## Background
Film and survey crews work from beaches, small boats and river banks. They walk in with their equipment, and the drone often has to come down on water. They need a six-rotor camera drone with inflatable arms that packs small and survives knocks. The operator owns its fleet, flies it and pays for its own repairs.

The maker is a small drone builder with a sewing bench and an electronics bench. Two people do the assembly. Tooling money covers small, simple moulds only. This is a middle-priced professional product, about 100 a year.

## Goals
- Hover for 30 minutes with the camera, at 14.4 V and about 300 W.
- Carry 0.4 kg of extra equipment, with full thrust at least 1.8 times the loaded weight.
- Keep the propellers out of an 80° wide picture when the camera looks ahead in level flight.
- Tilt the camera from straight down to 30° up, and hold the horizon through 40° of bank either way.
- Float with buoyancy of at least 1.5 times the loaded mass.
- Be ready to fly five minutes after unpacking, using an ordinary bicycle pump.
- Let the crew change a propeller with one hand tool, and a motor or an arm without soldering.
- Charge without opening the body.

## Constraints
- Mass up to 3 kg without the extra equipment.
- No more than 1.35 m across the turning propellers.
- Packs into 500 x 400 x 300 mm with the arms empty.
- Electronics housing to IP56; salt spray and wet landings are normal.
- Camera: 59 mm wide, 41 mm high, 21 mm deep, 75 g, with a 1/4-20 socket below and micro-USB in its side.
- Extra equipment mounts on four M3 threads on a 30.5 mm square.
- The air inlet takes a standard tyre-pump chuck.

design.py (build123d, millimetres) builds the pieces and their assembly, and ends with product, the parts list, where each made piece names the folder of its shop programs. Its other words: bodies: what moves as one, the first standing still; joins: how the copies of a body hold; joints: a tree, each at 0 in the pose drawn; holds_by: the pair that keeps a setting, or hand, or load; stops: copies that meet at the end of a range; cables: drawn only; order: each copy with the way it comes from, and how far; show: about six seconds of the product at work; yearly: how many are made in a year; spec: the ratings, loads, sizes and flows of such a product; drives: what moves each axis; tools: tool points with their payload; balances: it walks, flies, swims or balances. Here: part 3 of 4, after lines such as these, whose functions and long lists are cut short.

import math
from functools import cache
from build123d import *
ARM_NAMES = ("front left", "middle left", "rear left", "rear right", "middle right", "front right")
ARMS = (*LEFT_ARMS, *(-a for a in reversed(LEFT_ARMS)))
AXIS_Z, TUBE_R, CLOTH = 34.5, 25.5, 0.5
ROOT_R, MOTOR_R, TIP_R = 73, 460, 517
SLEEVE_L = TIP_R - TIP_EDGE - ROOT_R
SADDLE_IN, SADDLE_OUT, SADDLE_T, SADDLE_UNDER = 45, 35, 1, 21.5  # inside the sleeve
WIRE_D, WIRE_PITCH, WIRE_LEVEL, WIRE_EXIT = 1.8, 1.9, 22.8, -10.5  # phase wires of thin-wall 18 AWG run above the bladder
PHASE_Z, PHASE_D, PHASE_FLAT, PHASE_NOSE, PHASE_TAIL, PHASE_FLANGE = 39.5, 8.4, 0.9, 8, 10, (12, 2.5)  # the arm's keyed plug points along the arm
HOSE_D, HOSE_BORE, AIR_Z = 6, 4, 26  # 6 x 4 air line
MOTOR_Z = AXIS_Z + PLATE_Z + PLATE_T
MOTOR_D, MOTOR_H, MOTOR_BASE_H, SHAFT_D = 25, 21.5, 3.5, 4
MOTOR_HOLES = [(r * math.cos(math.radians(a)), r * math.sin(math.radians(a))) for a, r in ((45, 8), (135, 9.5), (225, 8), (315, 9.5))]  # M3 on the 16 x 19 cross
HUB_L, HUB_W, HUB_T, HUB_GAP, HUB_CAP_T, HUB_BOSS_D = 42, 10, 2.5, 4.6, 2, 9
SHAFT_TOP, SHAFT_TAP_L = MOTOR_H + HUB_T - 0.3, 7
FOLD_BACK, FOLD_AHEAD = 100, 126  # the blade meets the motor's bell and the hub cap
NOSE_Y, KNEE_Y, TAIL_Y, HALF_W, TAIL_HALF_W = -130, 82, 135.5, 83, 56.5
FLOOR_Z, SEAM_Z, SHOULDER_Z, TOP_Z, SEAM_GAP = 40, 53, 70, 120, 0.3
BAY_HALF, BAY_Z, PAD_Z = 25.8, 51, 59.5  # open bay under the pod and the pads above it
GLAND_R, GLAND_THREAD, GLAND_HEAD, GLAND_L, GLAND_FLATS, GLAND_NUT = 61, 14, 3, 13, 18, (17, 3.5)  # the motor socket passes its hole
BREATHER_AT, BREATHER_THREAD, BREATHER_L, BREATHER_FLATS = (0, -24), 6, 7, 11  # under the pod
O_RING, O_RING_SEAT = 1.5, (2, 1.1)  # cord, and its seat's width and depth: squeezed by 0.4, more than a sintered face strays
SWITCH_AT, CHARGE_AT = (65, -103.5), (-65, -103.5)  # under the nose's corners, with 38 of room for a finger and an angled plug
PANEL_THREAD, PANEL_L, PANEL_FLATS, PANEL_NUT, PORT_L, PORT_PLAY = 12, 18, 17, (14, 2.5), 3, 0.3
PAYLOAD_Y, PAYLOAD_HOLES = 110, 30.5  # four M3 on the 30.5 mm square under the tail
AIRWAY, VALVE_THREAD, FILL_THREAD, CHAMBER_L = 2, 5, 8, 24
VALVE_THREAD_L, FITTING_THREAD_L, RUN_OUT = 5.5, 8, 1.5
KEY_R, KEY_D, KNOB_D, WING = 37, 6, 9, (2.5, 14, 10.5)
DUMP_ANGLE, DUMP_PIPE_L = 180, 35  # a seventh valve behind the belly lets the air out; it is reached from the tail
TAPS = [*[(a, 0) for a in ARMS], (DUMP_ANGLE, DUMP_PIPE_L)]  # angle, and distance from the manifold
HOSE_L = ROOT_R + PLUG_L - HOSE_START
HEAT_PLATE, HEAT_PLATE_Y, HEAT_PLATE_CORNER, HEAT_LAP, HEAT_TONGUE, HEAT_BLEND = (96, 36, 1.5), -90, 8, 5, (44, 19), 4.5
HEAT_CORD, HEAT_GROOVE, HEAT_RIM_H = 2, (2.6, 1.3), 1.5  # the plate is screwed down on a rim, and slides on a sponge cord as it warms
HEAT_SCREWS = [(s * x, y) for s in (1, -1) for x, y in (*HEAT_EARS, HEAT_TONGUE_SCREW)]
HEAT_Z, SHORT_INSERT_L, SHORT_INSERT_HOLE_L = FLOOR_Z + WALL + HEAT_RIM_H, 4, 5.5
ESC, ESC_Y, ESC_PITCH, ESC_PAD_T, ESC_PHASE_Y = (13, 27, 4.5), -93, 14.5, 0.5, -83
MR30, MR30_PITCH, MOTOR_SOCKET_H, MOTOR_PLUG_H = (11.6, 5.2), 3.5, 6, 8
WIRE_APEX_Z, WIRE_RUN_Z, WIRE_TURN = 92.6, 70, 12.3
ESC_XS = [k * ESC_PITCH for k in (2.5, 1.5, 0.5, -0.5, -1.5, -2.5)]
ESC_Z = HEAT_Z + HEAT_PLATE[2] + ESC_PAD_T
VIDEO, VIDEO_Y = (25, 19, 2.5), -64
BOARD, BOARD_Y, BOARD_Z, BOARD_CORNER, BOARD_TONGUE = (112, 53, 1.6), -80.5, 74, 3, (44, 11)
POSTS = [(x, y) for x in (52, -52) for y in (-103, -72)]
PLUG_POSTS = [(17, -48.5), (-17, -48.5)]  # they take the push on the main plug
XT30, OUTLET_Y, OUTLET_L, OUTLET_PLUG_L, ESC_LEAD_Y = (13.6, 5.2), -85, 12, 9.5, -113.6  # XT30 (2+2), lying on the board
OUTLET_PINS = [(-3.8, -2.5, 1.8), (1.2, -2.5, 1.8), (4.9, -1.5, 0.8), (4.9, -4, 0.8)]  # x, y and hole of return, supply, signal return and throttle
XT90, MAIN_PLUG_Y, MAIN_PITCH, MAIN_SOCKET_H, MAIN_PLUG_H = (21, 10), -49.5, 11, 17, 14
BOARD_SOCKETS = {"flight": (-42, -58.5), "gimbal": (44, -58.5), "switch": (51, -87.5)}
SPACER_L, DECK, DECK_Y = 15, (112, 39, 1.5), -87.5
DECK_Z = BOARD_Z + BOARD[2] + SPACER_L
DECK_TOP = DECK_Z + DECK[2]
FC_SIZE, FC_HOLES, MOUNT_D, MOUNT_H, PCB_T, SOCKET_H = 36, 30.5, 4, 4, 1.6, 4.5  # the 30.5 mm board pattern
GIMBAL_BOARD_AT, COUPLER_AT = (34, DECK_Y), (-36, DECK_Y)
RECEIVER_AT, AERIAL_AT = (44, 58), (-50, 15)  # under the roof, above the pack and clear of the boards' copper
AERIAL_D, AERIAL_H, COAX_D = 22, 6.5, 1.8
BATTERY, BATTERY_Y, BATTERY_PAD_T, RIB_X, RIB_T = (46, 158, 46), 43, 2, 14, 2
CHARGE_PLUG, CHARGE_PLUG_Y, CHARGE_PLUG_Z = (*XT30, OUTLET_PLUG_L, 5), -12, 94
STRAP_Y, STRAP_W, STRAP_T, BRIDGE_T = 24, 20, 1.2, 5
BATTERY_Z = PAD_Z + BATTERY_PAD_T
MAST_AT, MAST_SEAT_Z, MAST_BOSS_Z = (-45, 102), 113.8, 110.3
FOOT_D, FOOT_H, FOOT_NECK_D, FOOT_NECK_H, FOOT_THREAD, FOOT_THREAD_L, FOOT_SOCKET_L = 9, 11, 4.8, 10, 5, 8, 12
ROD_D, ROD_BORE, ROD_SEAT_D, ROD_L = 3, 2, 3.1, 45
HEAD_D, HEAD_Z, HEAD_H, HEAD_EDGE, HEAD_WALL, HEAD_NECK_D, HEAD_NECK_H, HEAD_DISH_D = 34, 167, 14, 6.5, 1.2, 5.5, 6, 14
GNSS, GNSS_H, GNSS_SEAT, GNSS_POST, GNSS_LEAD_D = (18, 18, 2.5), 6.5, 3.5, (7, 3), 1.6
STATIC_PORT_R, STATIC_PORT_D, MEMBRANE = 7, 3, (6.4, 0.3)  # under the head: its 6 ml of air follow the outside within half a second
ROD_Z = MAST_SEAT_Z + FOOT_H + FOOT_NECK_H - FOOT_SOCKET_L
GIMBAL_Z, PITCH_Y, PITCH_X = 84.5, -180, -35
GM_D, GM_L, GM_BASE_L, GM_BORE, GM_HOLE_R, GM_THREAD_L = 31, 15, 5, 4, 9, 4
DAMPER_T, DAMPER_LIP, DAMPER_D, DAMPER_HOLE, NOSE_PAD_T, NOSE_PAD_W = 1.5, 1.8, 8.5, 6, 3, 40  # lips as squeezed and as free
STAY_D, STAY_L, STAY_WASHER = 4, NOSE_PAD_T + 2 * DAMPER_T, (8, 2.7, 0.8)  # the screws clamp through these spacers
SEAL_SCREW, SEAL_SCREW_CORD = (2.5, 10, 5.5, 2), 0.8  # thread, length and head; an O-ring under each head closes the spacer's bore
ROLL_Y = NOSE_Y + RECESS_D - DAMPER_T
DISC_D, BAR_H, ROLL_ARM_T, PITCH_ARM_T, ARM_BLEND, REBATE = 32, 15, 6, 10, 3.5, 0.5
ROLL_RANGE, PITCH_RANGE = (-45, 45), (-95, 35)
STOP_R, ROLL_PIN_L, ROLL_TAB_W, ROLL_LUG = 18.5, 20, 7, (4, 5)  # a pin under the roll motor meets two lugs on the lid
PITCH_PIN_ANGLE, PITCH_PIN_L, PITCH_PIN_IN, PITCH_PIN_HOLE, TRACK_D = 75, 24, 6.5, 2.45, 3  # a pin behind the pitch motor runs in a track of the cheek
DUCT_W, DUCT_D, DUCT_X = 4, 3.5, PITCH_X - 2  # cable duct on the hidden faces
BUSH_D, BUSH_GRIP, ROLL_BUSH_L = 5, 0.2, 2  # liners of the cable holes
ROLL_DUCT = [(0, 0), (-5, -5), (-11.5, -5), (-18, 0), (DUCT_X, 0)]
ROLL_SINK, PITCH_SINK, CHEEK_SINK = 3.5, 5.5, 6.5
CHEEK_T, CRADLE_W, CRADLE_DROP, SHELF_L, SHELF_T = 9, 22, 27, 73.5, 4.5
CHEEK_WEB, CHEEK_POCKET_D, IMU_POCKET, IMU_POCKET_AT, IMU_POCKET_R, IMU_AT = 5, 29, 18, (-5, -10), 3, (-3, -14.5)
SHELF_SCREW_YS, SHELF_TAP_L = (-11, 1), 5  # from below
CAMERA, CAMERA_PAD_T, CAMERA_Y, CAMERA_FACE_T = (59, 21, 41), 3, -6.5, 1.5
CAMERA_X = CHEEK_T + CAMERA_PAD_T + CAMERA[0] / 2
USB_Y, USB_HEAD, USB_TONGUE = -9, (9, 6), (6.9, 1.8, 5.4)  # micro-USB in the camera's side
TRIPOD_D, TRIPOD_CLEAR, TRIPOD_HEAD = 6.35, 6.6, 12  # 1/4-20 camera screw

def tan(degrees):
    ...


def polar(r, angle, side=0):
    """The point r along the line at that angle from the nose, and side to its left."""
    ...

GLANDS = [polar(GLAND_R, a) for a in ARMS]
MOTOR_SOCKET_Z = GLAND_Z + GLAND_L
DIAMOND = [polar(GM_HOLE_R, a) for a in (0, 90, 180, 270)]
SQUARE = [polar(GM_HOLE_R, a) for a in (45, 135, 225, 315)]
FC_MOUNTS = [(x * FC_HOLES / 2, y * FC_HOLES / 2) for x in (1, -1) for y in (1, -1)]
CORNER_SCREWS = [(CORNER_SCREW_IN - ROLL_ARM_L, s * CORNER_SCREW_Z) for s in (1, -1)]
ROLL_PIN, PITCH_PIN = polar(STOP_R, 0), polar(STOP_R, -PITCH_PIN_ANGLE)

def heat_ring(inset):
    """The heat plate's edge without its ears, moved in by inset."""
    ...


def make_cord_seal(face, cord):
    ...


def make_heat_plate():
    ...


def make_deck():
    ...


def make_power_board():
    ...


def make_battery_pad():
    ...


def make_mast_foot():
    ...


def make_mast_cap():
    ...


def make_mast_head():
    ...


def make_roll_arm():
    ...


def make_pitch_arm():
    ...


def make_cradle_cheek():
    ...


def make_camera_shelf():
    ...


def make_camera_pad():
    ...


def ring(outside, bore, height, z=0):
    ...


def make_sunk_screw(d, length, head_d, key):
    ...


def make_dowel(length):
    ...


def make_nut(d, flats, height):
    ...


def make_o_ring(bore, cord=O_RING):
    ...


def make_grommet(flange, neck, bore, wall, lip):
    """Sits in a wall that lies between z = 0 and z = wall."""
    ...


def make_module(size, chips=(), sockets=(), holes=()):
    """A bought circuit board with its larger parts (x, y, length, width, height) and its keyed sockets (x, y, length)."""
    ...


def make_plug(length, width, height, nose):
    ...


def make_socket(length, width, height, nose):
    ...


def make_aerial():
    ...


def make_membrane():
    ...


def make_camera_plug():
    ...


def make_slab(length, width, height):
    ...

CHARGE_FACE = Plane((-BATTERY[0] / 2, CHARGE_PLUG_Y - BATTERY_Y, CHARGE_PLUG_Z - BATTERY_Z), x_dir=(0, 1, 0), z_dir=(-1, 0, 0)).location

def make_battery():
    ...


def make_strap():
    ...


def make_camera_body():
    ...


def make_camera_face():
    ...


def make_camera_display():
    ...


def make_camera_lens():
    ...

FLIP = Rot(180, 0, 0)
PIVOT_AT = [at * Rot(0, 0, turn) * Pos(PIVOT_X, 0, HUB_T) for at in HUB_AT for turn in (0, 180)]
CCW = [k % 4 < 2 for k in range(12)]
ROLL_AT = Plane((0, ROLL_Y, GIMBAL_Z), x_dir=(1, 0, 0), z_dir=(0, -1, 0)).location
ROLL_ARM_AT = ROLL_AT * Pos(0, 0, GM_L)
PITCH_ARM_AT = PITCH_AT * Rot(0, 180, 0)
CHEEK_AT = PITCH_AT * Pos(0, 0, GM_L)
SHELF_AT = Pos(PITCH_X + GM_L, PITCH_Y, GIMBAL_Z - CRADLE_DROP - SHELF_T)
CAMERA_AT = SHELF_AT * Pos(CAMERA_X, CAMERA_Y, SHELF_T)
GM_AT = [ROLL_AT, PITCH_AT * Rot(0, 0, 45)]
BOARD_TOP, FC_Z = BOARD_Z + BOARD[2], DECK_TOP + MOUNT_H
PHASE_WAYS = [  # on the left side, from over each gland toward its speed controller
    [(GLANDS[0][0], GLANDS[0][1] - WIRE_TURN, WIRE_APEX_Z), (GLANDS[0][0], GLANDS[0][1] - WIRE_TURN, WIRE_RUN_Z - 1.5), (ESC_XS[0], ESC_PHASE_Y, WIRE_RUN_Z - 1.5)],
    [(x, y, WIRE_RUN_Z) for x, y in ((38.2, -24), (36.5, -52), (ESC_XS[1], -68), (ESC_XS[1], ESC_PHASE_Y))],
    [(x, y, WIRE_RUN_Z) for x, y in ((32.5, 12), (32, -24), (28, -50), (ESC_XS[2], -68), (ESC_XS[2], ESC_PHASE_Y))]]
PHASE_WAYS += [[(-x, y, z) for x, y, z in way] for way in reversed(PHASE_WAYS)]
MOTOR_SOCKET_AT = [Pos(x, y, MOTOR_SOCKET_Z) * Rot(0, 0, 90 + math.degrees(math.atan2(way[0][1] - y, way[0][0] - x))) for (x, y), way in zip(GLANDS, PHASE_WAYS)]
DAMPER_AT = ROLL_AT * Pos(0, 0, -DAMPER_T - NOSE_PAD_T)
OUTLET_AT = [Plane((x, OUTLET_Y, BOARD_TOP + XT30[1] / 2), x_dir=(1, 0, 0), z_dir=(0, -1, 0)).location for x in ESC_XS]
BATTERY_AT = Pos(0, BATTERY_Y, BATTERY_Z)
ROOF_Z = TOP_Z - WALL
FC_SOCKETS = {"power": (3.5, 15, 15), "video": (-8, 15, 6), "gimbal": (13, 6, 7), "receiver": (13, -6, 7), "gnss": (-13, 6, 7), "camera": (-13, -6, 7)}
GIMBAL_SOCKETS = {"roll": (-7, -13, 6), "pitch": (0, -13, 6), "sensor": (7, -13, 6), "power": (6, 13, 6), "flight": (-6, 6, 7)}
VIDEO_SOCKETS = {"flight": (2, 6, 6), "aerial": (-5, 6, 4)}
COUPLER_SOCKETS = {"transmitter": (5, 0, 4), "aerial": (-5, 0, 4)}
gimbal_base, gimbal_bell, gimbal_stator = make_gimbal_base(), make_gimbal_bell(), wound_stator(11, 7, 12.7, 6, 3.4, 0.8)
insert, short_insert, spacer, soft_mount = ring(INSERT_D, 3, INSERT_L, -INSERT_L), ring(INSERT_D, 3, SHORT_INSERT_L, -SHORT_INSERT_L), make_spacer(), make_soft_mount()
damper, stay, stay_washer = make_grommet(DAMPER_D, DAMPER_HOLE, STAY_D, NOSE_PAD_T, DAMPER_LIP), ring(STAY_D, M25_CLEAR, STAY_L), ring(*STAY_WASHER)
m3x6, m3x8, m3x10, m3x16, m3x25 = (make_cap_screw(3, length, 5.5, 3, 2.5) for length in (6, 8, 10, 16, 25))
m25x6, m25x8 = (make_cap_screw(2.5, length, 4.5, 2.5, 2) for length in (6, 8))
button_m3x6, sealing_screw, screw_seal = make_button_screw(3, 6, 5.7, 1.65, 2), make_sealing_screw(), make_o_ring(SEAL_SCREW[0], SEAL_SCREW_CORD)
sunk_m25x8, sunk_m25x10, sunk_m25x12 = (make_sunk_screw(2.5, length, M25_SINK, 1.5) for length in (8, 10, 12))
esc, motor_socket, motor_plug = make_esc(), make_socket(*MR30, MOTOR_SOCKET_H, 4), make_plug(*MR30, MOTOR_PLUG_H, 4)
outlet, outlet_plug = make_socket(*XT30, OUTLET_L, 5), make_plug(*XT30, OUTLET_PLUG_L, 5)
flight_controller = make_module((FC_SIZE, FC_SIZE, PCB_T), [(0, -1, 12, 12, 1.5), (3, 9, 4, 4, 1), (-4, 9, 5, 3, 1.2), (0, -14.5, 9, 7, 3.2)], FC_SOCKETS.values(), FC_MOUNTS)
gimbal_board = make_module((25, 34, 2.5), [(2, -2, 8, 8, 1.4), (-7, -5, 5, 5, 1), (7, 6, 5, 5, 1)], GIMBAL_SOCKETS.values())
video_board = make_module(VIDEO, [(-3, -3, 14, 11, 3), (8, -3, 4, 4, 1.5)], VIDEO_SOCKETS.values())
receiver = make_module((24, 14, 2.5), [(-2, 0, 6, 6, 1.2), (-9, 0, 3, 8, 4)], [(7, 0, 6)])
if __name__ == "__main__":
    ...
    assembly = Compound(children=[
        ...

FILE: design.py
        Pos(0, HEAT_PLATE_Y, HEAT_Z) * make_heat_plate(),  # Heat plate-1
        Pos(0, 0, HEAT_Z - HEAT_GROOVE[1] / 2) * make_cord_seal(heat_ring(HEAT_LAP / 2), HEAT_CORD),  # Heat seal-1
        *[Pos(x, y + HEAT_PLATE_Y, HEAT_Z) * short_insert for x, y in HEAT_SCREWS],  # Heat insert
        *[Pos(x, y + HEAT_PLATE_Y, HEAT_Z + HEAT_PLATE[2]) * button_m3x6 for x, y in HEAT_SCREWS],  # Heat screw
        Pos(0, ESC_Y, ESC_Z - ESC_PAD_T) * make_slab(6 * ESC_PITCH, ESC[1], ESC_PAD_T),  # Thermal pad-1
        *[Pos(x, ESC_Y, ESC_Z) * esc for x in ESC_XS],  # Speed controller
        Pos(0, VIDEO_Y, ESC_Z - ESC_PAD_T) * make_slab(*VIDEO[:2], ESC_PAD_T),  # Transmitter pad-1
        Pos(0, VIDEO_Y, ESC_Z) * video_board,  # Video transmitter-1
        *[at * motor_socket for at in MOTOR_SOCKET_AT],  # Motor socket
        *[at * Pos(0, 0, MOTOR_SOCKET_H) * motor_plug for at in MOTOR_SOCKET_AT],  # Motor plug
        Pos(0, BOARD_Y, BOARD_Z) * make_power_board(),  # Power board-1
        Pos(0, MAIN_PLUG_Y, BOARD_TOP) * make_socket(*XT90, MAIN_SOCKET_H, 10),  # Main socket-1
        Pos(0, MAIN_PLUG_Y, BOARD_TOP + MAIN_SOCKET_H) * make_plug(*XT90, MAIN_PLUG_H, 10),  # Main plug-1
        *[at * outlet for at in OUTLET_AT],  # Controller socket
        *[at * Pos(0, 0, OUTLET_L) * outlet_plug for at in OUTLET_AT],  # Controller plug
        *[Pos(x, y, BOARD_TOP) * spacer for x, y in POSTS],  # Spacer
        *[Pos(x, y, BOARD_TOP) * m3x6 for x, y in PLUG_POSTS],  # Board screw
        Pos(0, DECK_Y, DECK_Z) * make_deck(),  # Deck-1
        *[Pos(x, y, DECK_TOP) * m3x8 for x, y in POSTS],  # Deck screw
        *[Pos(x, y + DECK_Y, DECK_TOP) * soft_mount for x, y in FC_MOUNTS],  # Soft mount
        Pos(0, DECK_Y, FC_Z) * flight_controller,  # Flight controller-1
        Pos(*GIMBAL_BOARD_AT, DECK_TOP) * gimbal_board,  # Gimbal controller-1
        Pos(*COUPLER_AT, DECK_TOP) * make_module((18, 10, 2.5), [], COUPLER_SOCKETS.values()),  # Aerial coupler-1
        Pos(*RECEIVER_AT, ROOF_Z) * FLIP * receiver,  # Receiver-1
        Pos(*AERIAL_AT, ROOF_Z - AERIAL_H) * make_aerial(),  # Aerial-1
        Pos(0, BATTERY_Y, PAD_Z) * make_battery_pad(),  # Battery pad-1
        BATTERY_AT * make_battery(),  # Battery-1
        BATTERY_AT * CHARGE_FACE * make_plug(*CHARGE_PLUG),  # Charge plug-1
        Pos(0, STRAP_Y, BATTERY_Z) * make_strap(),  # Battery strap-1
        Pos(*MAST_AT, MAST_SEAT_Z) * make_mast_foot(),  # Mast foot-1
        Pos(*MAST_AT, MAST_SEAT_Z - O_RING_SEAT[1] / 2) * make_o_ring(FOOT_THREAD),  # Mast seal-1
        Pos(*MAST_AT, MAST_BOSS_Z - 2.5) * make_nut(FOOT_THREAD, 8, 2.5),  # Mast nut-1
        Pos(*MAST_AT, ROD_Z) * ring(ROD_D, ROD_BORE, ROD_L),  # Mast rod-1
        Pos(*MAST_AT, HEAD_Z) * make_mast_head(),  # Mast head-1
        Pos(*MAST_AT, HEAD_Z + HEAD_H / 2) * make_mast_cap(),  # Mast cap-1
        Pos(*MAST_AT, HEAD_Z + GNSS_SEAT) * make_module(GNSS, [(0, 0, 15, 15, GNSS_H - GNSS[2])]),  # Positioning module-1
        Pos(*MAST_AT, HEAD_Z + HEAD_WALL) * Pos(0, STATIC_PORT_R) * make_membrane(),  # Static membrane-1
        *[DAMPER_AT * Pos(x, y) * damper for x, y in DIAMOND],  # Gimbal damper
        *[ROLL_AT * Pos(x, y, -STAY_L) * stay for x, y in DIAMOND],  # Damper spacer
        *[ROLL_AT * Pos(x, y, -STAY_L) * FLIP * stay_washer for x, y in DIAMOND],  # Damper washer
        DAMPER_AT * make_grommet(DAMPER_D, DAMPER_HOLE, 3.5, NOSE_PAD_T, DAMPER_LIP),  # Gimbal grommet-1
        *[at * gimbal_base for at in GM_AT],  # Gimbal motor base
        *[at * gimbal_stator for at in GM_AT],  # Gimbal motor stator
        *[at * gimbal_bell for at in GM_AT],  # Gimbal motor bell
        *[ROLL_AT * Pos(x, y, -STAY_L - STAY_WASHER[2]) * FLIP * sealing_screw for x, y in DIAMOND],  # Damper screw
        *[ROLL_AT * Pos(x, y, -STAY_L - STAY_WASHER[2] - 0.375 * SEAL_SCREW_CORD) * screw_seal for x, y in DIAMOND],  # Damper seal
        ROLL_ARM_AT * make_roll_arm(),  # Roll arm-1
        ROLL_ARM_AT * Pos(*ROLL_PIN, ROLL_ARM_T - ROLL_PIN_L) * make_dowel(ROLL_PIN_L),  # Roll pin-1

        ROLL_ARM_AT * Pos(*ROLL_DUCT[-1], DUCT_D) * ring(BUSH_D + BUSH_GRIP, DUCT_W, ROLL_BUSH_L),  # Roll bush-1
        *[ROLL_ARM_AT * Pos(x, y, ROLL_ARM_T - ROLL_SINK) * m25x6 for x, y in DIAMOND],  # Roll screw
        *[ROLL_ARM_AT * Pos(x, y, 0) * FLIP * sunk_m25x12 for x, y in CORNER_SCREWS],  # Corner screw
        PITCH_ARM_AT * make_pitch_arm(),  # Pitch arm-1
        PITCH_ARM_AT * Pos(*PITCH_PIN, PITCH_PIN_IN - PITCH_PIN_L) * make_dowel(PITCH_PIN_L),  # Pitch pin-1
        *[PITCH_ARM_AT * Pos(x, y, PITCH_ARM_T - PITCH_SINK) * m25x8 for x, y in SQUARE],  # Pitch screw
        CHEEK_AT * make_cradle_cheek(),  # Cradle cheek-1
        CHEEK_AT * ring(BUSH_D + BUSH_GRIP, DUCT_W, CHEEK_WEB),  # Cheek bush-1
        *[CHEEK_AT * Pos(x, y, CHEEK_T - CHEEK_SINK) * m25x6 for x, y in SQUARE],  # Cheek screw
        CHEEK_AT * Pos(*IMU_AT, CHEEK_WEB) * make_module((11, 7, 1), [(-2, 0, 4, 4, 1)]),  # Gimbal sensor-1
        CHEEK_AT * Pos(USB_Y, 0, CHEEK_T + CAMERA_PAD_T) * make_camera_plug(),  # Camera plug-1
        CHEEK_AT * Pos(0, 0, CHEEK_T) * make_camera_pad(),  # Camera pad-1
        SHELF_AT * make_camera_shelf(),  # Camera shelf-1
        *[SHELF_AT * Pos(CHEEK_T / 2, y, 0) * FLIP * sunk_m25x8 for y in SHELF_SCREW_YS],  # Shelf screw
        SHELF_AT * Pos(CAMERA_X, CAMERA_Y, 0) * FLIP * make_sunk_screw(TRIPOD_D, 9.5, TRIPOD_HEAD, 4),  # Camera screw-1
        CAMERA_AT * make_camera_body(),  # Camera body-1
        CAMERA_AT * make_camera_face(),  # Camera face-1
        CAMERA_AT * make_camera_display(),  # Camera display-1
        CAMERA_AT * make_camera_lens(),  # Camera lens-1
    ])


# ================================================================ wiring
def lead(d, finish, *corners):
    """A cable through corners (body, point), each rounded to a little over three diameters."""
    bodies, points = [c[0] for c in corners], [Vector(c[1]) for c in corners]
    ways = [(b - a).normalized() for a, b in zip(points, points[1:])]
    through = [(bodies[0], points[0], ways[0])]
    for body, at, before, after in zip(bodies[1:], points[1:], ways, ways[1:]):
        cut = 3.2 * d * tan(before.get_angle(after) / 2)
        through += [(body, at - before * cut, before), (body, at + after * cut, after)] if cut > 0.1 else [(body, at, after)]
    through.append((bodies[-1], points[-1], ways[-1]))
    return {"d": d, "finish": finish, "through": [[body, [round(v, 2) for v in at], [round(v, 3) for v in way]] for body, at, way in through]}


def fixed(*points):
    return [("frame", p) for p in points]


def arch(d, finish, a, b, z):
    return lead(d, finish, *fixed(a, (*a[:2], z), (*b[:2], z), b))


def phase_wire(k, j):
    """Wire j (-1, 0, 1) from the arm's plug, up through the root plug's window and along the arm to the motor; its colour gives its place in the plug."""
    rise, top = ROOT_R + PHASE_TAIL + 6, AXIS_Z + WIRE_LEVEL
    way = [(ROOT_R + PHASE_TAIL, PHASE_Z), (rise, PHASE_Z), (rise + 3, top), (MOTOR_R + WIRE_EXIT, top), (MOTOR_R + WIRE_EXIT, MOTOR_Z + MOTOR_BASE_H + 0.3)]
    return lead(WIRE_D, ("black rubber", "red rubber", "yellow rubber")[j], *fixed(*[(*polar(r, ARMS[k], j * WIRE_PITCH), z) for r, z in way]))


def phase_lead(k, j):
    """Lead j (-1, 0, 1) from a motor plug to its speed controller, beside the other two."""
    way = [(*GLANDS[k], WIRE_APEX_Z), *PHASE_WAYS[k]]
    plan = [Vector(x, y) for x, y in dict.fromkeys(p[:2] for p in way)]
    heads = [(b - a).normalized() for a, b in zip(plan, plan[1:])]
    sides = {(at.X, at.Y): Vector(0, 0, 1).cross(a + b) / (1 + a.dot(b)) for at, a, b in zip(plan, [heads[0], *heads], [*heads, heads[-1]])}
    top, *run = [Vector(p) + sides[p[:2]] * j * (WIRE_PITCH if i else MR30_PITCH) for i, p in enumerate(way)]
    return lead(WIRE_D, "black rubber", *fixed((top.X, top.Y, MOTOR_SOCKET_Z + MOTOR_SOCKET_H + MOTOR_PLUG_H), top, *run,
                                               (ESC_XS[k] + j * MR30_PITCH, ESC_PHASE_Y, ESC_Z + ESC[2])))


def controller_lead(d, finish, x):
    """From a speed controller round the board's front edge to its plug."""
    low, high = ESC_Z + ESC[2] / 2, BOARD_TOP + XT30[1] / 2
    return lead(d, finish, *fixed((x, ESC_Y - ESC[1] / 2, low), (x, ESC_LEAD_Y, low), (x, ESC_LEAD_Y, high), (x, OUTLET_Y - OUTLET_L - OUTLET_PLUG_L, high)))


def charge_lead(d, finish, side):
    """From the charge socket, past the deck, to its plug in the pack."""
    x, y, end = CHARGE_AT[0] - side / 2, CHARGE_PLUG_Y + side, -BATTERY[0] / 2 - CHARGE_PLUG[2]
    return lead(d, finish, *fixed((x, CHARGE_AT[1], FLOOR_Z + PANEL_L), *[(*at, CHARGE_PLUG_Z) for at in ((x, CHARGE_AT[1]), (x, y), (end, y))]))


def main_lead(finish, z):
    return lead(5, finish, *fixed((XT90[0] / 2, MAIN_PLUG_Y, z), (36, MAIN_PLUG_Y, z), (36, -14, z), (BATTERY[0] / 2, 4, z)))


def transmitter_lead(d, finish, socket, z, end):
    """Out from under the board, up between it and the battery, and over to the deck."""
    x, y, low = socket
    return lead(d, finish, *fixed(socket, (x, y, low + 8), (x, RISER_Y, low + 8), (x, RISER_Y, z), (*end[:2], z), end))


def lid_lead(d, finish, start, loop, z, over, end):
    """From the lid through a loop that lets it lift, to a socket on the deck."""
    return lead(d, finish, *fixed(start, *[(x, y, z) for x, y in (start[:2], *loop)], (*end[:2], over), end))


def gimbal_lead(socket, dx, dz, run, reach, d=1.1):
    """From the deck through a loop that lets the lid lift, then through the hollow motor shafts and the ducts: to the roll motor, the pitch motor, the sensor or the camera."""
    z, duct_y, side, web_x = GIMBAL_Z + dz, ROLL_Y - GM_L - DUCT_D + 1.4, math.copysign(1, socket[0]), PITCH_X + GM_L + CHEEK_WEB
    drop_y = NOSE_Y + 18 - (run - LOOM_Z - 2.8)  # the higher a lead runs, the further ahead it drops
    loop = [(side * x, y, run) for x, y in ((46, -20), (57, -20), (57, drop_y))]
    corners = fixed(socket, (*socket[:2], run), *loop, (dx, drop_y, z), (dx, ROLL_Y - 0.8, z))
    if reach != "roll":
        corners += [("gimbal arm", (x + dx, duct_y - dx, z + y)) for x, y in ROLL_DUCT]
        corners += [("gimbal arm", (DUCT_X + dx, PITCH_Y + dx, z)), ("gimbal arm", (PITCH_X + 2.5, PITCH_Y + dx, z))]
    if reach == "sensor":
        corners += [("cradle", (web_x + 1.6, PITCH_Y, z)), ("cradle", (web_x + 1.6, PITCH_Y, GIMBAL_Z + IMU_AT[1] + 2))]
    if reach == "camera":
        corners += [("cradle", (web_x + 3.5, PITCH_Y, z)), ("cradle", (web_x + 3.5, PITCH_Y + USB_Y + USB_HEAD[0] / 2, z))]
    return lead(d, "black rubber", *corners)


FC_PORT = {name: (x, y + DECK_Y, FC_Z + PCB_T + SOCKET_H) for name, (x, y, _) in FC_SOCKETS.items()}
MODULE_TOP = DECK_TOP + 2.5 + SOCKET_H
GIMBAL_PORT = {name: (x + GIMBAL_BOARD_AT[0], y + GIMBAL_BOARD_AT[1], MODULE_TOP) for name, (x, y, _) in GIMBAL_SOCKETS.items()}
VIDEO_PORT = {name: (x, y + VIDEO_Y, ESC_Z + VIDEO[2] + SOCKET_H) for name, (x, y, _) in VIDEO_SOCKETS.items()}
COUPLER_PORT = {name: (x + COUPLER_AT[0], y + COUPLER_AT[1], MODULE_TOP) for name, (x, y, _) in COUPLER_SOCKETS.items()}
BOARD_PORT = {name: (*at, BOARD_TOP) for name, at in BOARD_SOCKETS.items()}
LOOM_Z, RISER_Y = TOP_Z - 9, -40
MAIN_TOP = BOARD_TOP + MAIN_SOCKET_H + MAIN_PLUG_H
MAST_LOOP = [(-58, 70), (-58, -10), (-46, -10), (-46, 60), (-34, 60), (-34, -20), (-54, -50)]
AERIAL_LOOP = [(-50, 50), (-37, 50), (-37, -20)]
RECEIVER_LOOP = [(51, 0), (37, 10), (37, 40), (59, 30), (44, -56)]
XT30_CORES = list(zip((pin[0] for pin in OUTLET_PINS), (2.2, 2.2, 1.2), ("black rubber", "red rubber", "white rubber")))  # two of 18 AWG, and a signal pair


# ================================================================ product
def copies(name, count, k=0):
    """The k-th set of count copies."""
    return [f"{name}-{k * count + i + 1}" for i in range(count)]


def put(what, way=None, travel=30, **more):
    return {"put": [what] if isinstance(what, str) else what, **({"from": list(way), "travel": travel} if way else {}), **more}


def blade_copy(i):
    return f"Blade {'CCW' if CCW[i] else 'CW'}-{i // 4 * 2 + i % 2 + 1}"


def thread(d, pitch, a, b, male=False):
    return {"male": male, "d": d, "pitch": pitch, "from": list(a), "to": list(b)}


def made(folder, material, finish, **more):
    return {"folder": folder, "material": material, "finish": finish, **more}


def bought(name, material, finish, grams, **more):
    return {"bought": name, "material": material, "finish": finish, "grams": grams, **more}


def screw(name, finish="blackened steel"):
    return {"bought": name, "material": "stainless steel 316", "finish": finish}


ABOVE, BELOW, AHEAD, BEHIND, LEFT, RIGHT = (0, 0, 1), (0, 0, -1), (0, -1, 0), (0, 1, 0), (1, 0, 0), (-1, 0, 0)
MOTOR = "brushless outrunner motor 25 x 22, stator 21 x 12, 850 rpm/V, 0.17 ohm, 14.4 V 200 W, with impregnated windings"
GIMBAL_MOTOR = "brushless gimbal motor 31 x 15, 12 V 5 W, hollow shaft, with coated windings"
VALVE = "miniature quarter-turn air valve, M5 swivel stud to 4 mm barb, 10 bar"
SEALING_SCREW = "pan-head sealing screw M2.5 x 10 with an O-ring under its head"
ACTION_CAMERA = "action camera 59 x 41 x 21, 5 V, with micro-USB and 1/4-20 sockets"
SHELL, CLOTH_BLACK, ANODISED, PCB_GREEN = "#3a3a3c plastic", "#262627 fabric", "#303032 anodised aluminium", "green plastic"
ALUMINIUM = "aluminium 6061-T6"


def arm_steps(k):
    n, out, inward = k + 1, (*polar(1, ARMS[k]), 0), (*polar(-1, ARMS[k]), 0)
    motor = [f"Motor {part}-{n}" for part in ("base", "stator", "bell", "shaft", "circlip")] + copies("Motor bearing", 2, k)
    return [
        {"group": f"motor {n}", "steps": [put(f"Motor plate-{n}"), put(motor, ABOVE), put(copies("Motor screw", 4, k), BELOW, 15)]},
        {"group": f"root {n}", "steps": [put(f"Root plug-{n}"), put(f"Plug insert-{n}", BELOW, 15)]},
        {"group": f"bladder {n}", "steps": [put(f"Bladder-{n}"), put(f"Bladder cap-{n}", out), put(f"Bladder stem-{n}", inward), put([f"Hose-{n}", f"Relief valve-{n}"], inward)]},
        {"group": f"arm {n}", "steps": [
            put(f"Sleeve-{n}"), put(f"Patch-{n}", ABOVE), put(f"Root hem-{n}", inward), put(f"Saddle-{n}", path=[[0, 0, -8.5], [*polar(TIP_R - MOTOR_R + SADDLE_IN + 10, ARMS[k]), 0]]), put(f"Tip disc-{n}", out),
            put(f"@motor {n}", ABOVE), *[put(screw, (*polar(0, ARMS[k], s), 0), 20) for screw, s in zip(copies("Cross screw", 2, k), (1, -1))],
            put(f"@bladder {n}", inward, SLEEVE_L + 20),
            put(f"@root {n}", inward, HOSE_L + 10),  # the slit root opens, and the hem rides up the ramp and drops into the groove
            put(f"Phase plug-{n}", inward),  # clipped over the three contacts, which hang out through the eye
            put(f"Ear clamp-{n}", inward, 60), put(f"Hose clip-{n}", inward, 15)]}]


def propeller_steps(k):
    """Built and balanced on the bench; it goes on and comes off whole, by one screw."""
    n = k + 1
    return [{"group": f"propeller {n}", "steps": [
        put(f"Hub-{n}"), put(copies("Drive pin", 2, k), BELOW), put(copies("Blade shim", 2, k), ABOVE), put([blade_copy(2 * k), blade_copy(2 * k + 1)], ABOVE),
        put(copies("Blade shim", 2, k + 6), ABOVE), put(copies("Wave washer", 2, k), ABOVE), put(f"Hub cap-{n}", ABOVE), put(copies("Pivot screw", 2, k), ABOVE)]},
        put(f"@propeller {n}", ABOVE), put(f"Hub screw-{n}", ABOVE)]


def gimbal_motor(n):
    return [f"Gimbal motor {part}-{n}" for part in ("base", "stator", "bell")]


ROTORS = [f"{name} rotor" for name in ARM_NAMES]
BLADES = [f"{name} blade {i}" for name in ARM_NAMES for i in (1, 2)]
VALVES = [f"{name} valve" for name in (*ARM_NAMES, "dump")]
CAMERA_PARTS = ["Camera body-1", "Camera face-1", "Camera display-1", "Camera lens-1"]


def spin(turns):
    return {rotor: 360 * turns * (1 if k % 2 == 0 else -1) for k, rotor in enumerate(ROTORS)}


product = {
    "name": "Inflatable-arm hexacopter",
    "yearly": 100,
    "balances": True,
    "pieces": {
        "Tray": made("tray", "PA12", "#444446 plastic"),
        "Lid": made("lid", "PA12", SHELL),
        "Belly": made("belly", "PA12", "#262627 plastic"),
        "Skid pad": made("skid_pad", "foam", "black foam"),
        "Root plug": made("root_plug", "PA12", "#262627 plastic"),
        "Saddle": made("saddle", "PA12", "#262627 plastic"),
        "Motor plate": made("motor_plate", ALUMINIUM, ANODISED),
        "Sleeve": made("sleeve", "fabric", CLOTH_BLACK),
        "Tip disc": made("tip_disc", "fabric", CLOTH_BLACK),
        "Patch": made("patch", "fabric", CLOTH_BLACK),
        "Bladder": made("bladder", "TPU", "#d9d2b8 plastic"),
        "Bladder cap": made("bladder_cap", "TPU", "#d9d2b8 plastic"),
        "Bladder stem": made("bladder_stem", "TPU", "#d9d2b8 plastic"),
        "Manifold": made("manifold", ALUMINIUM, ANODISED),
        "Hub": made("hub", ALUMINIUM, ANODISED),
        "Hub cap": made("hub_cap", ALUMINIUM, ANODISED),
        # Each blade and motor base is marked CW or CCW; that lettering is left off
        "Blade CCW": made("blade_ccw", "PA6-GF30", "#2f9bff plastic"),
        "Blade CW": made("blade_cw", "PA6-GF30", "#2f9bff plastic"),
        "Heat plate": made("heat_plate", ALUMINIUM, ANODISED),
        "Power board": made("power_board", "FR4", PCB_GREEN),
        "Deck": made("deck", "phenolic laminate", "black plastic"),
        "Battery pad": made("battery_pad", "foam", "dark grey foam"),
        "Mast foot": made("mast_foot", ALUMINIUM, ANODISED, threads=[thread(FOOT_THREAD, 0.8, (0, 0, -FOOT_THREAD_L), (0, 0, -2), True)]),
        "Mast head": made("mast_head", "PA12", SHELL),
        "Mast cap": made("mast_cap", "PA12", SHELL),
        "Roll arm": made("roll_arm", ALUMINIUM, ANODISED),
        "Pitch arm": made("pitch_arm", "acetal (POM)", "#303032 plastic"),
        "Cradle cheek": made("cradle_cheek", ALUMINIUM, ANODISED),
        "Camera shelf": made("camera_shelf", ALUMINIUM, ANODISED),
        "Camera pad": made("camera_pad", "foam", "black foam"),
        "Motor base": bought(MOTOR, ALUMINIUM, ANODISED, 6, threads=[thread(3, 0.5, (x, y, 0), (x, y, MOTOR_BASE_H)) for x, y in MOTOR_HOLES]),
        "Motor stator": bought(MOTOR, "electrical steel M270-35A", "copper", 23),
        "Motor bearing": bought(MOTOR, "stainless steel 420", "steel", 1),
        "Motor bell": bought(MOTOR, "mild steel S235", "blackened steel", 17),
        "Motor shaft": bought(MOTOR, "stainless steel 420", "chrome", 2.2, threads=[thread(2.5, 0.45, (0, 0, SHAFT_TOP), (0, 0, SHAFT_TOP - SHAFT_TAP_L))]),
        "Motor circlip": bought(MOTOR, "stainless spring steel 301", "steel", 0.1),
        "Gimbal motor base": bought(GIMBAL_MOTOR, ALUMINIUM, ANODISED, 9, threads=[thread(2.5, 0.45, (x, y, 0), (x, y, GM_THREAD_L)) for x, y in DIAMOND]),
        "Gimbal motor stator": bought(GIMBAL_MOTOR, "electrical steel M270-35A", "copper", 9),
        "Gimbal motor bell": bought(GIMBAL_MOTOR, ALUMINIUM, ANODISED, 14, threads=[thread(2.5, 0.45, (x, y, GM_L), (x, y, GM_L - GM_THREAD_L)) for x, y in DIAMOND]),
        "Camera body": bought(ACTION_CAMERA, "PC", "#353537 plastic", 68, threads=[thread(TRIPOD_D, 1.27, (0, 0, 0), (0, 0, 6.5))]),
        "Camera face": bought(ACTION_CAMERA, "PC", "#ffffff plastic", 4),
        "Camera display": bought(ACTION_CAMERA, "PC", "#b4b6b6 plastic", 0.3),
        "Camera lens": bought(ACTION_CAMERA, "glass", "#7d8488 plastic", 2),
        "Camera plug": bought("right-angle micro-USB plug for 5 V and video", "PVC", "black plastic", 1),
        "Camera screw": bought("countersunk camera screw 1/4-20 x 3/8", "stainless steel 316", "steel", 2.5, threads=[thread(TRIPOD_D, 1.27, (0, 0, -3), (0, 0, -9.5), True)]),
        "Battery": bought("lithium-ion pack 4S2P of 6 Ah 50 A 21700 cells, 14.4 V 12 Ah, 100 A, strings laid crosswise, with balancing and charge protection circuit, 100 A slow fuse and thermistor",
                          "PVC", "#2a5caa plastic", 652),
        "Charge plug": bought("XT30 (2+2) plug, 20 A", "PA6", "yellow plastic", 1.4),
        "Charge socket": bought("sealed four-pole T-coded power socket M12 x 1, IP67, 12 A, with screw cap", "PA6", "black plastic", 6,
                                threads=[thread(PANEL_THREAD, 1, (0, 0, 0), (0, 0, -PANEL_L), True)]),
        "Battery strap": bought("hook-and-loop battery strap 20 x 250", "fabric", "black fabric", 4, flexible=True),
        "Speed controller": bought("brushless speed controller 20 A, 4S, coated", "FR4", "#30343a plastic", 6),
        "Motor socket": bought("MR30 socket, three poles, 30 A", "PA6", "yellow plastic", 1),
        "Motor plug": bought("MR30 plug, three poles, 30 A", "PA6", "yellow plastic", 1.5),
        "Phase plug": bought("sealed keyed three-pole plug, 20 A, snap-in panel mount, with crimp contacts", "PA6", "black plastic", 1.8),
        "Controller socket": bought("XT30 (2+2) right-angle board socket, 20 A", "PA6", "yellow plastic", 1.7),
        "Controller plug": bought("XT30 (2+2) plug, 20 A", "PA6", "yellow plastic", 1.4),
        "Main socket": bought("XT90 board socket, 90 A", "PA6", "yellow plastic", 7),
        "Main plug": bought("XT90 plug with side-exit cap, 90 A", "PA6", "yellow plastic", 8),
        "Thermal pad": bought("thermally conductive adhesive pad 87 x 27 x 0.5", "acrylic", "light blue plastic", 2),
        "Transmitter pad": bought("thermally conductive adhesive pad 25 x 19 x 0.5", "acrylic", "light blue plastic", 0.4),
        "Flight controller": bought("flight controller 36 x 36, 5 V, with gyroscopes, accelerometers and video overlay", "FR4", PCB_GREEN, 9),
        "Gimbal controller": bought("two-axis brushless gimbal controller 12 V 1.5 A, on adhesive foam", "FR4", PCB_GREEN, 7),
        "Gimbal sensor": bought("inertial sensor board 11 x 7, 3.3 V, coated", "FR4", PCB_GREEN, 0.5),
        "Video transmitter": bought("5.8 GHz video transmitter 12 V 3 W, with MMCX socket", "FR4", PCB_GREEN, 6),
        "Aerial coupler": bought("MMCX coupler, 50 ohm, on adhesive foam", "FR4", PCB_GREEN, 1.5),
        "Aerial": bought("5.8 GHz circular-polarised aerial element 22, on RG178 coax with MMCX plug", "FR4", "copper", 3),
        "Receiver": bought("2.4 GHz radio receiver 5 V with chip aerial, on adhesive foam", "FR4", PCB_GREEN, 3),
        "Positioning module": bought("satellite receiver with patch aerial, compass and barometer 18 x 18, 5 V, with solder pads", "FR4", "#c9b48a plastic", 6),
        "Static membrane": bought("self-adhesive vent 6.4, PTFE membrane on polyester backing, IP67, 100 ml/min at 70 mbar", "PET", "white plastic", 0.02),
        "Main switch": bought("sealed latching push switch M12 x 1, IP67, 24 V 2 A, with 5 V ring lamp", "PA6", "black plastic", 5,
                              threads=[thread(PANEL_THREAD, 1, (0, 0, 0), (0, 0, -PANEL_L), True)]),
        "Switch nut": bought("panel nut M12 x 1, 14 across flats", "brass C360", "steel", 1.2, threads=[thread(PANEL_THREAD, 1, (0, 0, 0), (0, 0, PANEL_NUT[1]))]),
        "Cable gland": bought("angled feed-through gland M14 x 1 with a sealed keyed three-pole socket, IP67, 20 A", "PA6", "grey plastic", 5,
                              threads=[thread(GLAND_THREAD, 1, (0, 0, 0), (0, 0, -GLAND_L), True)]),
        "Gland nut": bought("locknut M14 x 1, 17 across flats", "PA6", "grey plastic", 0.4, threads=[thread(GLAND_THREAD, 1, (0, 0, 0), (0, 0, GLAND_NUT[1]))]),
        "Breather": bought("PTFE membrane vent M6 x 1", "PA6", "grey plastic", 0.6, threads=[thread(BREATHER_THREAD, 1, (0, 0, 0), (0, 0, -BREATHER_L), True)]),
        "Breather nut": screw("ISO4035 M6", "steel"),
        # The fill valve's core, and the seals that come with the air fittings, are left undrawn
        "Fill valve": bought("long-stem tyre valve M8 x 1, 82 long, with bonded seal", ALUMINIUM, ANODISED, 8.5, threads=[thread(FILL_THREAD, 1, (0, 0, 0), (0, 0, -FITTING_THREAD_L), True)]),
        "Dump pipe": bought("pneumatic extension M5 male to M5 female, 35 long, with bonded seal", ALUMINIUM, ANODISED, 4.7,
                            threads=[thread(VALVE_THREAD, 0.8, (0, 0, 0), (0, 0, -VALVE_THREAD_L), True),
                                     thread(VALVE_THREAD, 0.8, (0, 0, DUMP_PIPE_L), (0, 0, DUMP_PIPE_L - VALVE_THREAD_L - RUN_OUT))]),
        "Relief valve": bought("plug-in relief valve for inflatables, 6 mm stem, 2.3 bar", "PA6", "red plastic", 1.5),
        "Valve stud": bought(VALVE, "stainless steel 316", "steel", 2.6, threads=[thread(VALVE_THREAD, 0.8, (0, 0, 0), (0, 0, -VALVE_THREAD_L), True)]),
        "Valve body": bought(VALVE, "acetal (POM)", "grey plastic", 2.5),
        "Valve key": bought(VALVE, "acetal (POM)", "blue plastic", 1),
        "Hose": bought("polyurethane hose 6 x 4", "TPU", "blue plastic", 1.2, tube=HOSE_D),
        "Hose clip": bought("spring hose clip 6", "stainless spring steel 301", "steel", 0.4),
        "Root hem": bought("polyester webbing 6 x 2, 140 long", "fabric", CLOTH_BLACK, 1.2, flexible=True),
        "Ear clamp": bought("stepless ear clamp 53 x 7, closed to 50.6", "stainless steel 304", "blackened steel", 5.5),
        "Lid seal": bought("closed-cell EPDM sponge cord 3 mm, spliced to a ring", "foam", "black foam", 2.5),
        "Mast rod": bought("pultruded carbon tube 3 x 2 x 45", "carbon fibre", "#262627 plastic", 0.3),
        "Heat seal": bought("closed-cell EPDM sponge cord 2 mm, spliced to a ring", "foam", "black foam", 0.4),
        **{f"{name} seal": {"bought": f"ORING {d}x{O_RING}", "material": "rubber EPDM"}
           for name, d in (("Mast", FOOT_THREAD), ("Breather", BREATHER_THREAD), ("Panel", PANEL_THREAD), ("Gland", GLAND_THREAD))},
        "Damper screw": bought(SEALING_SCREW, "stainless steel 316", "steel", 0.7, threads=[thread(SEAL_SCREW[0], 0.45, (0, 0, 0), (0, 0, -SEAL_SCREW[1]), True)]),
        "Damper seal": bought(SEALING_SCREW, "silicone", "red rubber", 0.01),
        "Mast nut": screw("ISO4035 M5", "steel"),
        "Gimbal damper": bought("silicone damping grommet 6 x 4 for a 3 mm wall", "silicone", "black rubber", 0.2),
        "Damper spacer": bought("spacer sleeve 4 x 2.7 x 6", "stainless steel 316", "steel", 0.3),
        "Damper washer": bought("large washer DIN 9021, 8 x 2.7 x 0.8", "stainless steel 316", "steel", 0.3),
        "Gimbal grommet": bought("silicone cable grommet 6 x 3.5, potted", "silicone", "black rubber", 0.1),
        "Roll bush": bought("silicone cable sleeve 5.2 x 4 x 2", "silicone", "black rubber", 0.02),
        "Cheek bush": bought("silicone cable sleeve 5.2 x 4 x 5", "silicone", "black rubber", 0.05),
        "Soft mount": bought("silicone snap-in board mount 4 x 4", "silicone", "blue rubber", 0.2),
        "Spacer": bought("nylon spacer M3 x 15, male and female", "PA6", "black plastic", 0.5,
                         threads=[thread(3, 0.5, (0, 0, 0), (0, 0, -6), True), thread(3, 0.5, (0, 0, SPACER_L), (0, 0, SPACER_L - 7))]),
        "Blade shim": bought("PTFE shim washer 4.3 x 9 x 0.25", "PTFE", "#30343a plastic", 0.03),
        "Wave washer": bought("light wave spring washer 4.3 x 9 x 0.1, free height 0.85, 50 N/mm", "stainless spring steel 301", "blackened steel", 0.05, flexible=True),
        "Lid insert": {"bought": "INSERT M3x6"}, "Tray insert": {"bought": "INSERT M3x6"}, "Plug insert": {"bought": "INSERT M3x4"},
        "Heat insert": {"bought": "INSERT M3x4"}, "Payload insert": {"bought": "INSERT M3x6"},
        "Drive pin": screw("ISO2338 2.5x5", "steel"), "Roll pin": screw("ISO2338 2.5x20"), "Pitch pin": screw("ISO2338 2.5x24"),
        # Every screw that goes into metal is set with threadlocker; valves and stainless screws in aluminium get sealing paste.
        "Lid screw": screw("ISO4762 M3x10"), "Arm screw": screw("ISO4762 M3x10"), "Manifold screw": screw("ISO4762 M3x16"),
        "Belly screw": screw("ISO4762 M3x25"), "Tie screw": screw("ISO10642 M3x8"), "Board screw": screw("ISO4762 M3x6"), "Deck screw": screw("ISO4762 M3x8"),
        "Motor screw": screw("ISO4762 M3x6"), "Cross screw": screw("ISO10642 M2.5x10"), "Hub screw": screw("ISO7380 M2.5x12", "steel"), "Pivot screw": screw("ISO10642 M2.5x8"),
        "Heat screw": screw("ISO7380 M3x6"), "Roll screw": screw("ISO4762 M2.5x6"), "Pitch screw": screw("ISO4762 M2.5x8"),
        "Cheek screw": screw("ISO4762 M2.5x6"), "Corner screw": screw("ISO10642 M2.5x12"), "Shelf screw": screw("ISO10642 M2.5x8"),
    },
    "bodies": {
        "frame": ["Tray-1"],
        **{rotor: [f"{part}-{k + 1}" for part in ("Motor bell", "Motor shaft", "Motor circlip", "Hub", "Hub cap", "Hub screw")]
           + [c for part in ("Drive pin", "Pivot screw", "Blade shim", "Wave washer") for c in copies(part, 2, k)] + copies("Blade shim", 2, k + 6) for k, rotor in enumerate(ROTORS)},
        **{blade: [blade_copy(i)] for i, blade in enumerate(BLADES)},
        "gimbal arm": ["Gimbal motor bell-1", "Roll arm-1", "Roll pin-1", "Roll bush-1", "Pitch arm-1", "Pitch pin-1", "Gimbal motor base-2", "Gimbal motor stator-2",
                       *copies("Roll screw", 4), *copies("Corner screw", 2), *copies("Pitch screw", 4)],
        "cradle": ["Gimbal motor bell-2", "Cradle cheek-1", "Cheek bush-1", "Gimbal sensor-1", "Camera pad-1", "Camera shelf-1", "Camera screw-1", *CAMERA_PARTS,
                   "Camera plug-1", *copies("Cheek screw", 4), *copies("Shelf screw", 2)],
        **{valve: [f"Valve key-{k + 1}"] for k, valve in enumerate(VALVES)},
    },
    "joins": [
        # The knurled inserts are melted in, not pressed cold
        *[[c, "Lid-1", "press"] for c in copies("Lid insert", 10)], *[[c, "Tray-1", "press"] for c in copies("Tray insert", 22) + copies("Payload insert", 4) + copies("Heat insert", 6)],
        # The crimp is in the clamp's ear, which squeezes the cloth on the plug and its hem into the groove; the motor socket is potted on its gland
        *[[f"{a}-{n}", f"{b}-{n}", how] for n in range(1, 7) for a, b, how in (
            ("Tip disc", "Sleeve", "sew"), ("Patch", "Sleeve", "sew"), ("Root hem", "Sleeve", "sew"), ("Saddle", "Sleeve", "glue"),
            ("Ear clamp", "Sleeve", "clamp"), ("Sleeve", "Root plug", "crimp"),
            ("Bladder cap", "Bladder", "weld"), ("Bladder stem", "Bladder", "weld"), ("Hose", "Bladder stem", "glue"), ("Relief valve", "Bladder stem", "glue"),
            ("Hose", "Valve body", "press"), ("Hose clip", "Hose", "clamp"), ("Plug insert", "Root plug", "press"),
            ("Phase plug", "Root plug", "snap"), ("Phase plug", "Cable gland", "press"),
            ("Motor socket", "Cable gland", "glue"), ("Motor plug", "Motor socket", "press"), ("Controller plug", "Controller socket", "press"))],
        *[[c, f"Hub-{k + 1}", "press"] for k in range(6) for c in copies("Drive pin", 2, k)],
        *[[c, "Belly-1", "glue"] for c in copies("Skid pad", 6)],
        ["Thermal pad-1", "Heat plate-1", "glue"], *[[c, "Thermal pad-1", "glue"] for c in copies("Speed controller", 6)],
        ["Transmitter pad-1", "Heat plate-1", "glue"], ["Video transmitter-1", "Transmitter pad-1", "glue"],
        *[[c, "Power board-1", "solder"] for c in ("Main socket-1", *copies("Controller socket", 6))],
        ["Main plug-1", "Main socket-1", "press"], ["Charge plug-1", "Battery-1", "press"],
        *[[c, other, "snap"] for c in copies("Soft mount", 4) for other in ("Deck-1", "Flight controller-1")],
        *[[c, "Deck-1", "glue"] for c in ("Gimbal controller-1", "Aerial coupler-1")], *[[c, "Lid-1", "glue"] for c in ("Receiver-1", "Aerial-1")],
        ["Battery pad-1", "Tray-1", "glue"], ["Battery strap-1", "Battery-1", "tie"],  # it runs under the tray's two bridges and closes by hook and loop
        ["Mast rod-1", "Mast foot-1", "glue"], ["Mast head-1", "Mast rod-1", "glue"],
        *[[c, "Mast head-1", "glue"] for c in ("Static membrane-1", "Positioning module-1", "Mast cap-1")],  # module and cap in silicone, which a knife frees
        *[[c, "Lid-1", "snap"] for c in (*copies("Gimbal damper", 4), "Gimbal grommet-1")],
        ["Gimbal sensor-1", "Cradle cheek-1", "glue"], ["Camera pad-1", "Cradle cheek-1", "glue"], ["Camera plug-1", "Cradle cheek-1", "glue"],
        ["Roll bush-1", "Roll arm-1", "press"], ["Cheek bush-1", "Cradle cheek-1", "press"], ["Roll pin-1", "Roll arm-1", "press"], ["Pitch pin-1", "Pitch arm-1", "press"],
    ],
    "joints": [
        *[{"name": rotor, "type": "hinge", "on": "frame", "moves": rotor, "at": [*polar(MOTOR_R, a), MOTOR_Z + MOTOR_H / 2], "axis": ABOVE} for rotor, a in zip(ROTORS, ARMS)],
        *[{"name": blade, "type": "hinge", "on": ROTORS[i // 2], "moves": blade, "at": list((PIVOT_AT[i] * Pos(0, 0, HUB_GAP / 2)).position), "axis": ABOVE,
           "range": [-FOLD_BACK, FOLD_AHEAD] if CCW[i] else [-FOLD_AHEAD, FOLD_BACK],
           "holds_by": [f"Blade shim-{i + 13}", blade_copy(i)]} for i, blade in enumerate(BLADES)],
        {"name": "gimbal roll", "type": "hinge", "on": "frame", "moves": "gimbal arm", "at": [0, ROLL_Y - GM_L / 2, GIMBAL_Z], "axis": AHEAD, "range": list(ROLL_RANGE)},
        {"name": "gimbal pitch", "type": "hinge", "on": "gimbal arm", "moves": "cradle", "at": [PITCH_X + GM_L / 2, PITCH_Y, GIMBAL_Z], "axis": RIGHT, "range": list(PITCH_RANGE)},
        *[{"name": valve, "type": "hinge", "on": "frame", "moves": valve, "at": [*polar(KEY_R + TAPS[k][1], TAPS[k][0]), AIR_Z], "axis": ABOVE, "range": [0, 90],
           "holds_by": [f"Valve key-{k + 1}", f"Valve body-{k + 1}"]} for k, valve in enumerate(VALVES)],
    ],
    "stops": [*[{"joint": "gimbal roll", "at": end, "between": ["Roll pin-1", "Lid-1"]} for end in ROLL_RANGE],
              *[{"joint": "gimbal pitch", "at": end, "between": ["Cradle cheek-1", "Pitch pin-1"]} for end in PITCH_RANGE]],
    "drives": [
        *[{"joint": rotor, "by": [f"Motor stator-{k + 1}", f"Motor bell-{k + 1}"], "rated": 0.13, "peak": 0.18, "speed": 7000 * 6, "brake": False} for k, rotor in enumerate(ROTORS)],
        *[{"joint": joint, "by": [f"Gimbal motor stator-{n}", f"Gimbal motor bell-{n}"], "rated": 0.04, "peak": 0.06, "speed": 100, "brake": False}
          for n, joint in ((1, "gimbal roll"), (2, "gimbal pitch"))],
    ],
    "tools": [{"on": "Camera shelf-1", "at": list((CAMERA_AT * Pos(0, 0, CAMERA[2] / 2)).position), "payload_kg": 0.075},
              {"on": "Tray-1", "at": [0, PAYLOAD_Y, FLOOR_Z], "payload_kg": 0.4}],

    # Rails. 14.4 V (12 to 16.8), 21 A in hover and 86 to 93 A for seconds at peak: 100 A pack with its 100 A fuse, 10 AWG leads, XT90, then the power board's shunt, switch transistors and planes.
    #   5 V, 2 A and 12 V, 2 A: two step-down converters on the power board. The 12 V rail sags to 10 V on an empty pack, which its loads accept.
    # Rotor motors (7 A each in hover, 16.5 A at peak torque): a 20 A speed controller each, which sets the sense of rotation and limits the speed to 7,000 rpm.
    #   Its two 18 AWG leads and signal lead end in an XT30 (2+2) plug on the power board, its three phase leads in an MR30 plug on the arm's gland.
    #   The motor's own wires end in one keyed plug in the root plug, which mates with the gland as the arm slides home; the arm's screws keep it in.
    #   No brakes or encoders: back EMF commutates.
    # Flight controller (gyroscopes, accelerometers): one twelve-core loom to the power board with 5 V, 12 V, two returns, volts, amps and six throttle lines.
    #   Receiver, positioning module, gimbal controller, camera (5 V, video) and video transmitter (12 V, video) each have a lead to it.
    # Positioning module with compass and barometer: the plain end of its six-core lead is pushed up the fitted mast, soldered to the module, and potted in the head.
    #   The pack's two strings lie crosswise, so that their fields cancel: under 2 uT is left at the head in hover, against the earth's 20.
    # Video aerial: coax from the transmitter to a coupler on the deck, and from there to the aerial under the roof.
    # Gimbal motors (0.5 A each) and the cradle's sensor: gimbal controller on 12 V, leads through the hollow shafts.
    #   What passes shafts or grommet is threaded with its crimped contacts bare; the plug's housing is clipped on afterwards.
    # Charging, 12 A for about an hour: two 18 AWG cores and the thermistor's pair from the capped socket to the pack's circuit, which balances the cells and takes no charge above 45 C.
    # Looms and the leads to sensor and camera have three cores or more, drawn as one cable each
    # Stop: the lit main switch drives the gates of four transistors in the pack's return, and cuts the drives and all else without any software. The radio arms and cuts the throttle.
    #   A voltage monitor on the power board pulls the same gates down after some seconds under 11 V at rest, and frees them above 12.7 V; the pack then gives 0.06 mA.
    #   The current signal lowers that limit under load, so that the pack's sag in flight does not trip it; the flight controller warns of a low pack and lands.
    "cables": [
        *[wire(k, j) for wire in (phase_wire, phase_lead) for k in range(6) for j in (-1, 0, 1)],
        *[controller_lead(d, finish, x + side) for x in ESC_XS for side, d, finish in XT30_CORES],
        main_lead("red rubber", MAIN_TOP - 4), main_lead("black rubber", MAIN_TOP - 10),
        arch(2, "grey rubber", (*SWITCH_AT, FLOOR_Z + PANEL_L), BOARD_PORT["switch"], DECK_Z - 3),
        *[charge_lead(d, finish, side) for side, d, finish in XT30_CORES],
        arch(2.5, "grey rubber", BOARD_PORT["flight"], FC_PORT["power"], LOOM_Z + 5),
        arch(1.6, "red rubber", BOARD_PORT["gimbal"], GIMBAL_PORT["power"], LOOM_Z - 6),
        arch(1.6, "grey rubber", FC_PORT["gimbal"], GIMBAL_PORT["flight"], LOOM_Z - 3),
        transmitter_lead(1.6, "grey rubber", VIDEO_PORT["flight"], LOOM_Z, FC_PORT["video"]),
        transmitter_lead(COAX_D, "brown rubber", VIDEO_PORT["aerial"], LOOM_Z - 3, COUPLER_PORT["transmitter"]),
        lid_lead(COAX_D, "brown rubber", (*AERIAL_AT, ROOF_Z - AERIAL_H), AERIAL_LOOP, 105, LOOM_Z - 4, COUPLER_PORT["aerial"]),
        lid_lead(1.6, "grey rubber", (RECEIVER_AT[0] + 7, RECEIVER_AT[1], ROOF_Z - 2.5 - SOCKET_H), RECEIVER_LOOP, 106, LOOM_Z, FC_PORT["receiver"]),
        lid_lead(GNSS_LEAD_D, "grey rubber", (*MAST_AT, HEAD_Z + GNSS_SEAT), MAST_LOOP, 100, LOOM_Z + 1, FC_PORT["gnss"]),
        *[gimbal_lead((GIMBAL_PORT["roll"][0] + j, *GIMBAL_PORT["roll"][1:]), 1.15, 0.62 * j, LOOM_Z + 4.7 + 0.7 * j, "roll", 0.6) for j in (-1, 0, 1)],
        *[gimbal_lead((GIMBAL_PORT["pitch"][0] + j, *GIMBAL_PORT["pitch"][1:]), 0.62 * j, -1.15, LOOM_Z + 1.1 + 0.7 * j, "pitch", 0.6) for j in (-1, 0, 1)],
        gimbal_lead(GIMBAL_PORT["sensor"], 0, 0, LOOM_Z + 2.8, "sensor"), gimbal_lead(FC_PORT["camera"], 0, 1.15, LOOM_Z + 2.8, "camera"),
    ],
    "order": [
        *[step for k in range(6) for step in arm_steps(k)],
        {"group": "manifold", "steps": [put("Manifold-1"), put("Fill valve-1", AHEAD), put("Dump pipe-1", BEHIND),
                                        *[put([f"Valve {part}-{k + 1}" for part in ("stud", "body", "key")], (*polar(1, a), 0)) for k, (a, _) in enumerate(TAPS)]]},
        {"group": "belly", "steps": [put("Belly-1"), put(copies("Skid pad", 6), BELOW)]},
        {"group": "heat plate", "steps": [put("Heat plate-1"), put(["Thermal pad-1", "Transmitter pad-1"], ABOVE), put([*copies("Speed controller", 6), "Video transmitter-1"], ABOVE)]},
        {"group": "power board", "steps": [put("Power board-1"), put(["Main socket-1", *copies("Controller socket", 6)], ABOVE)]},
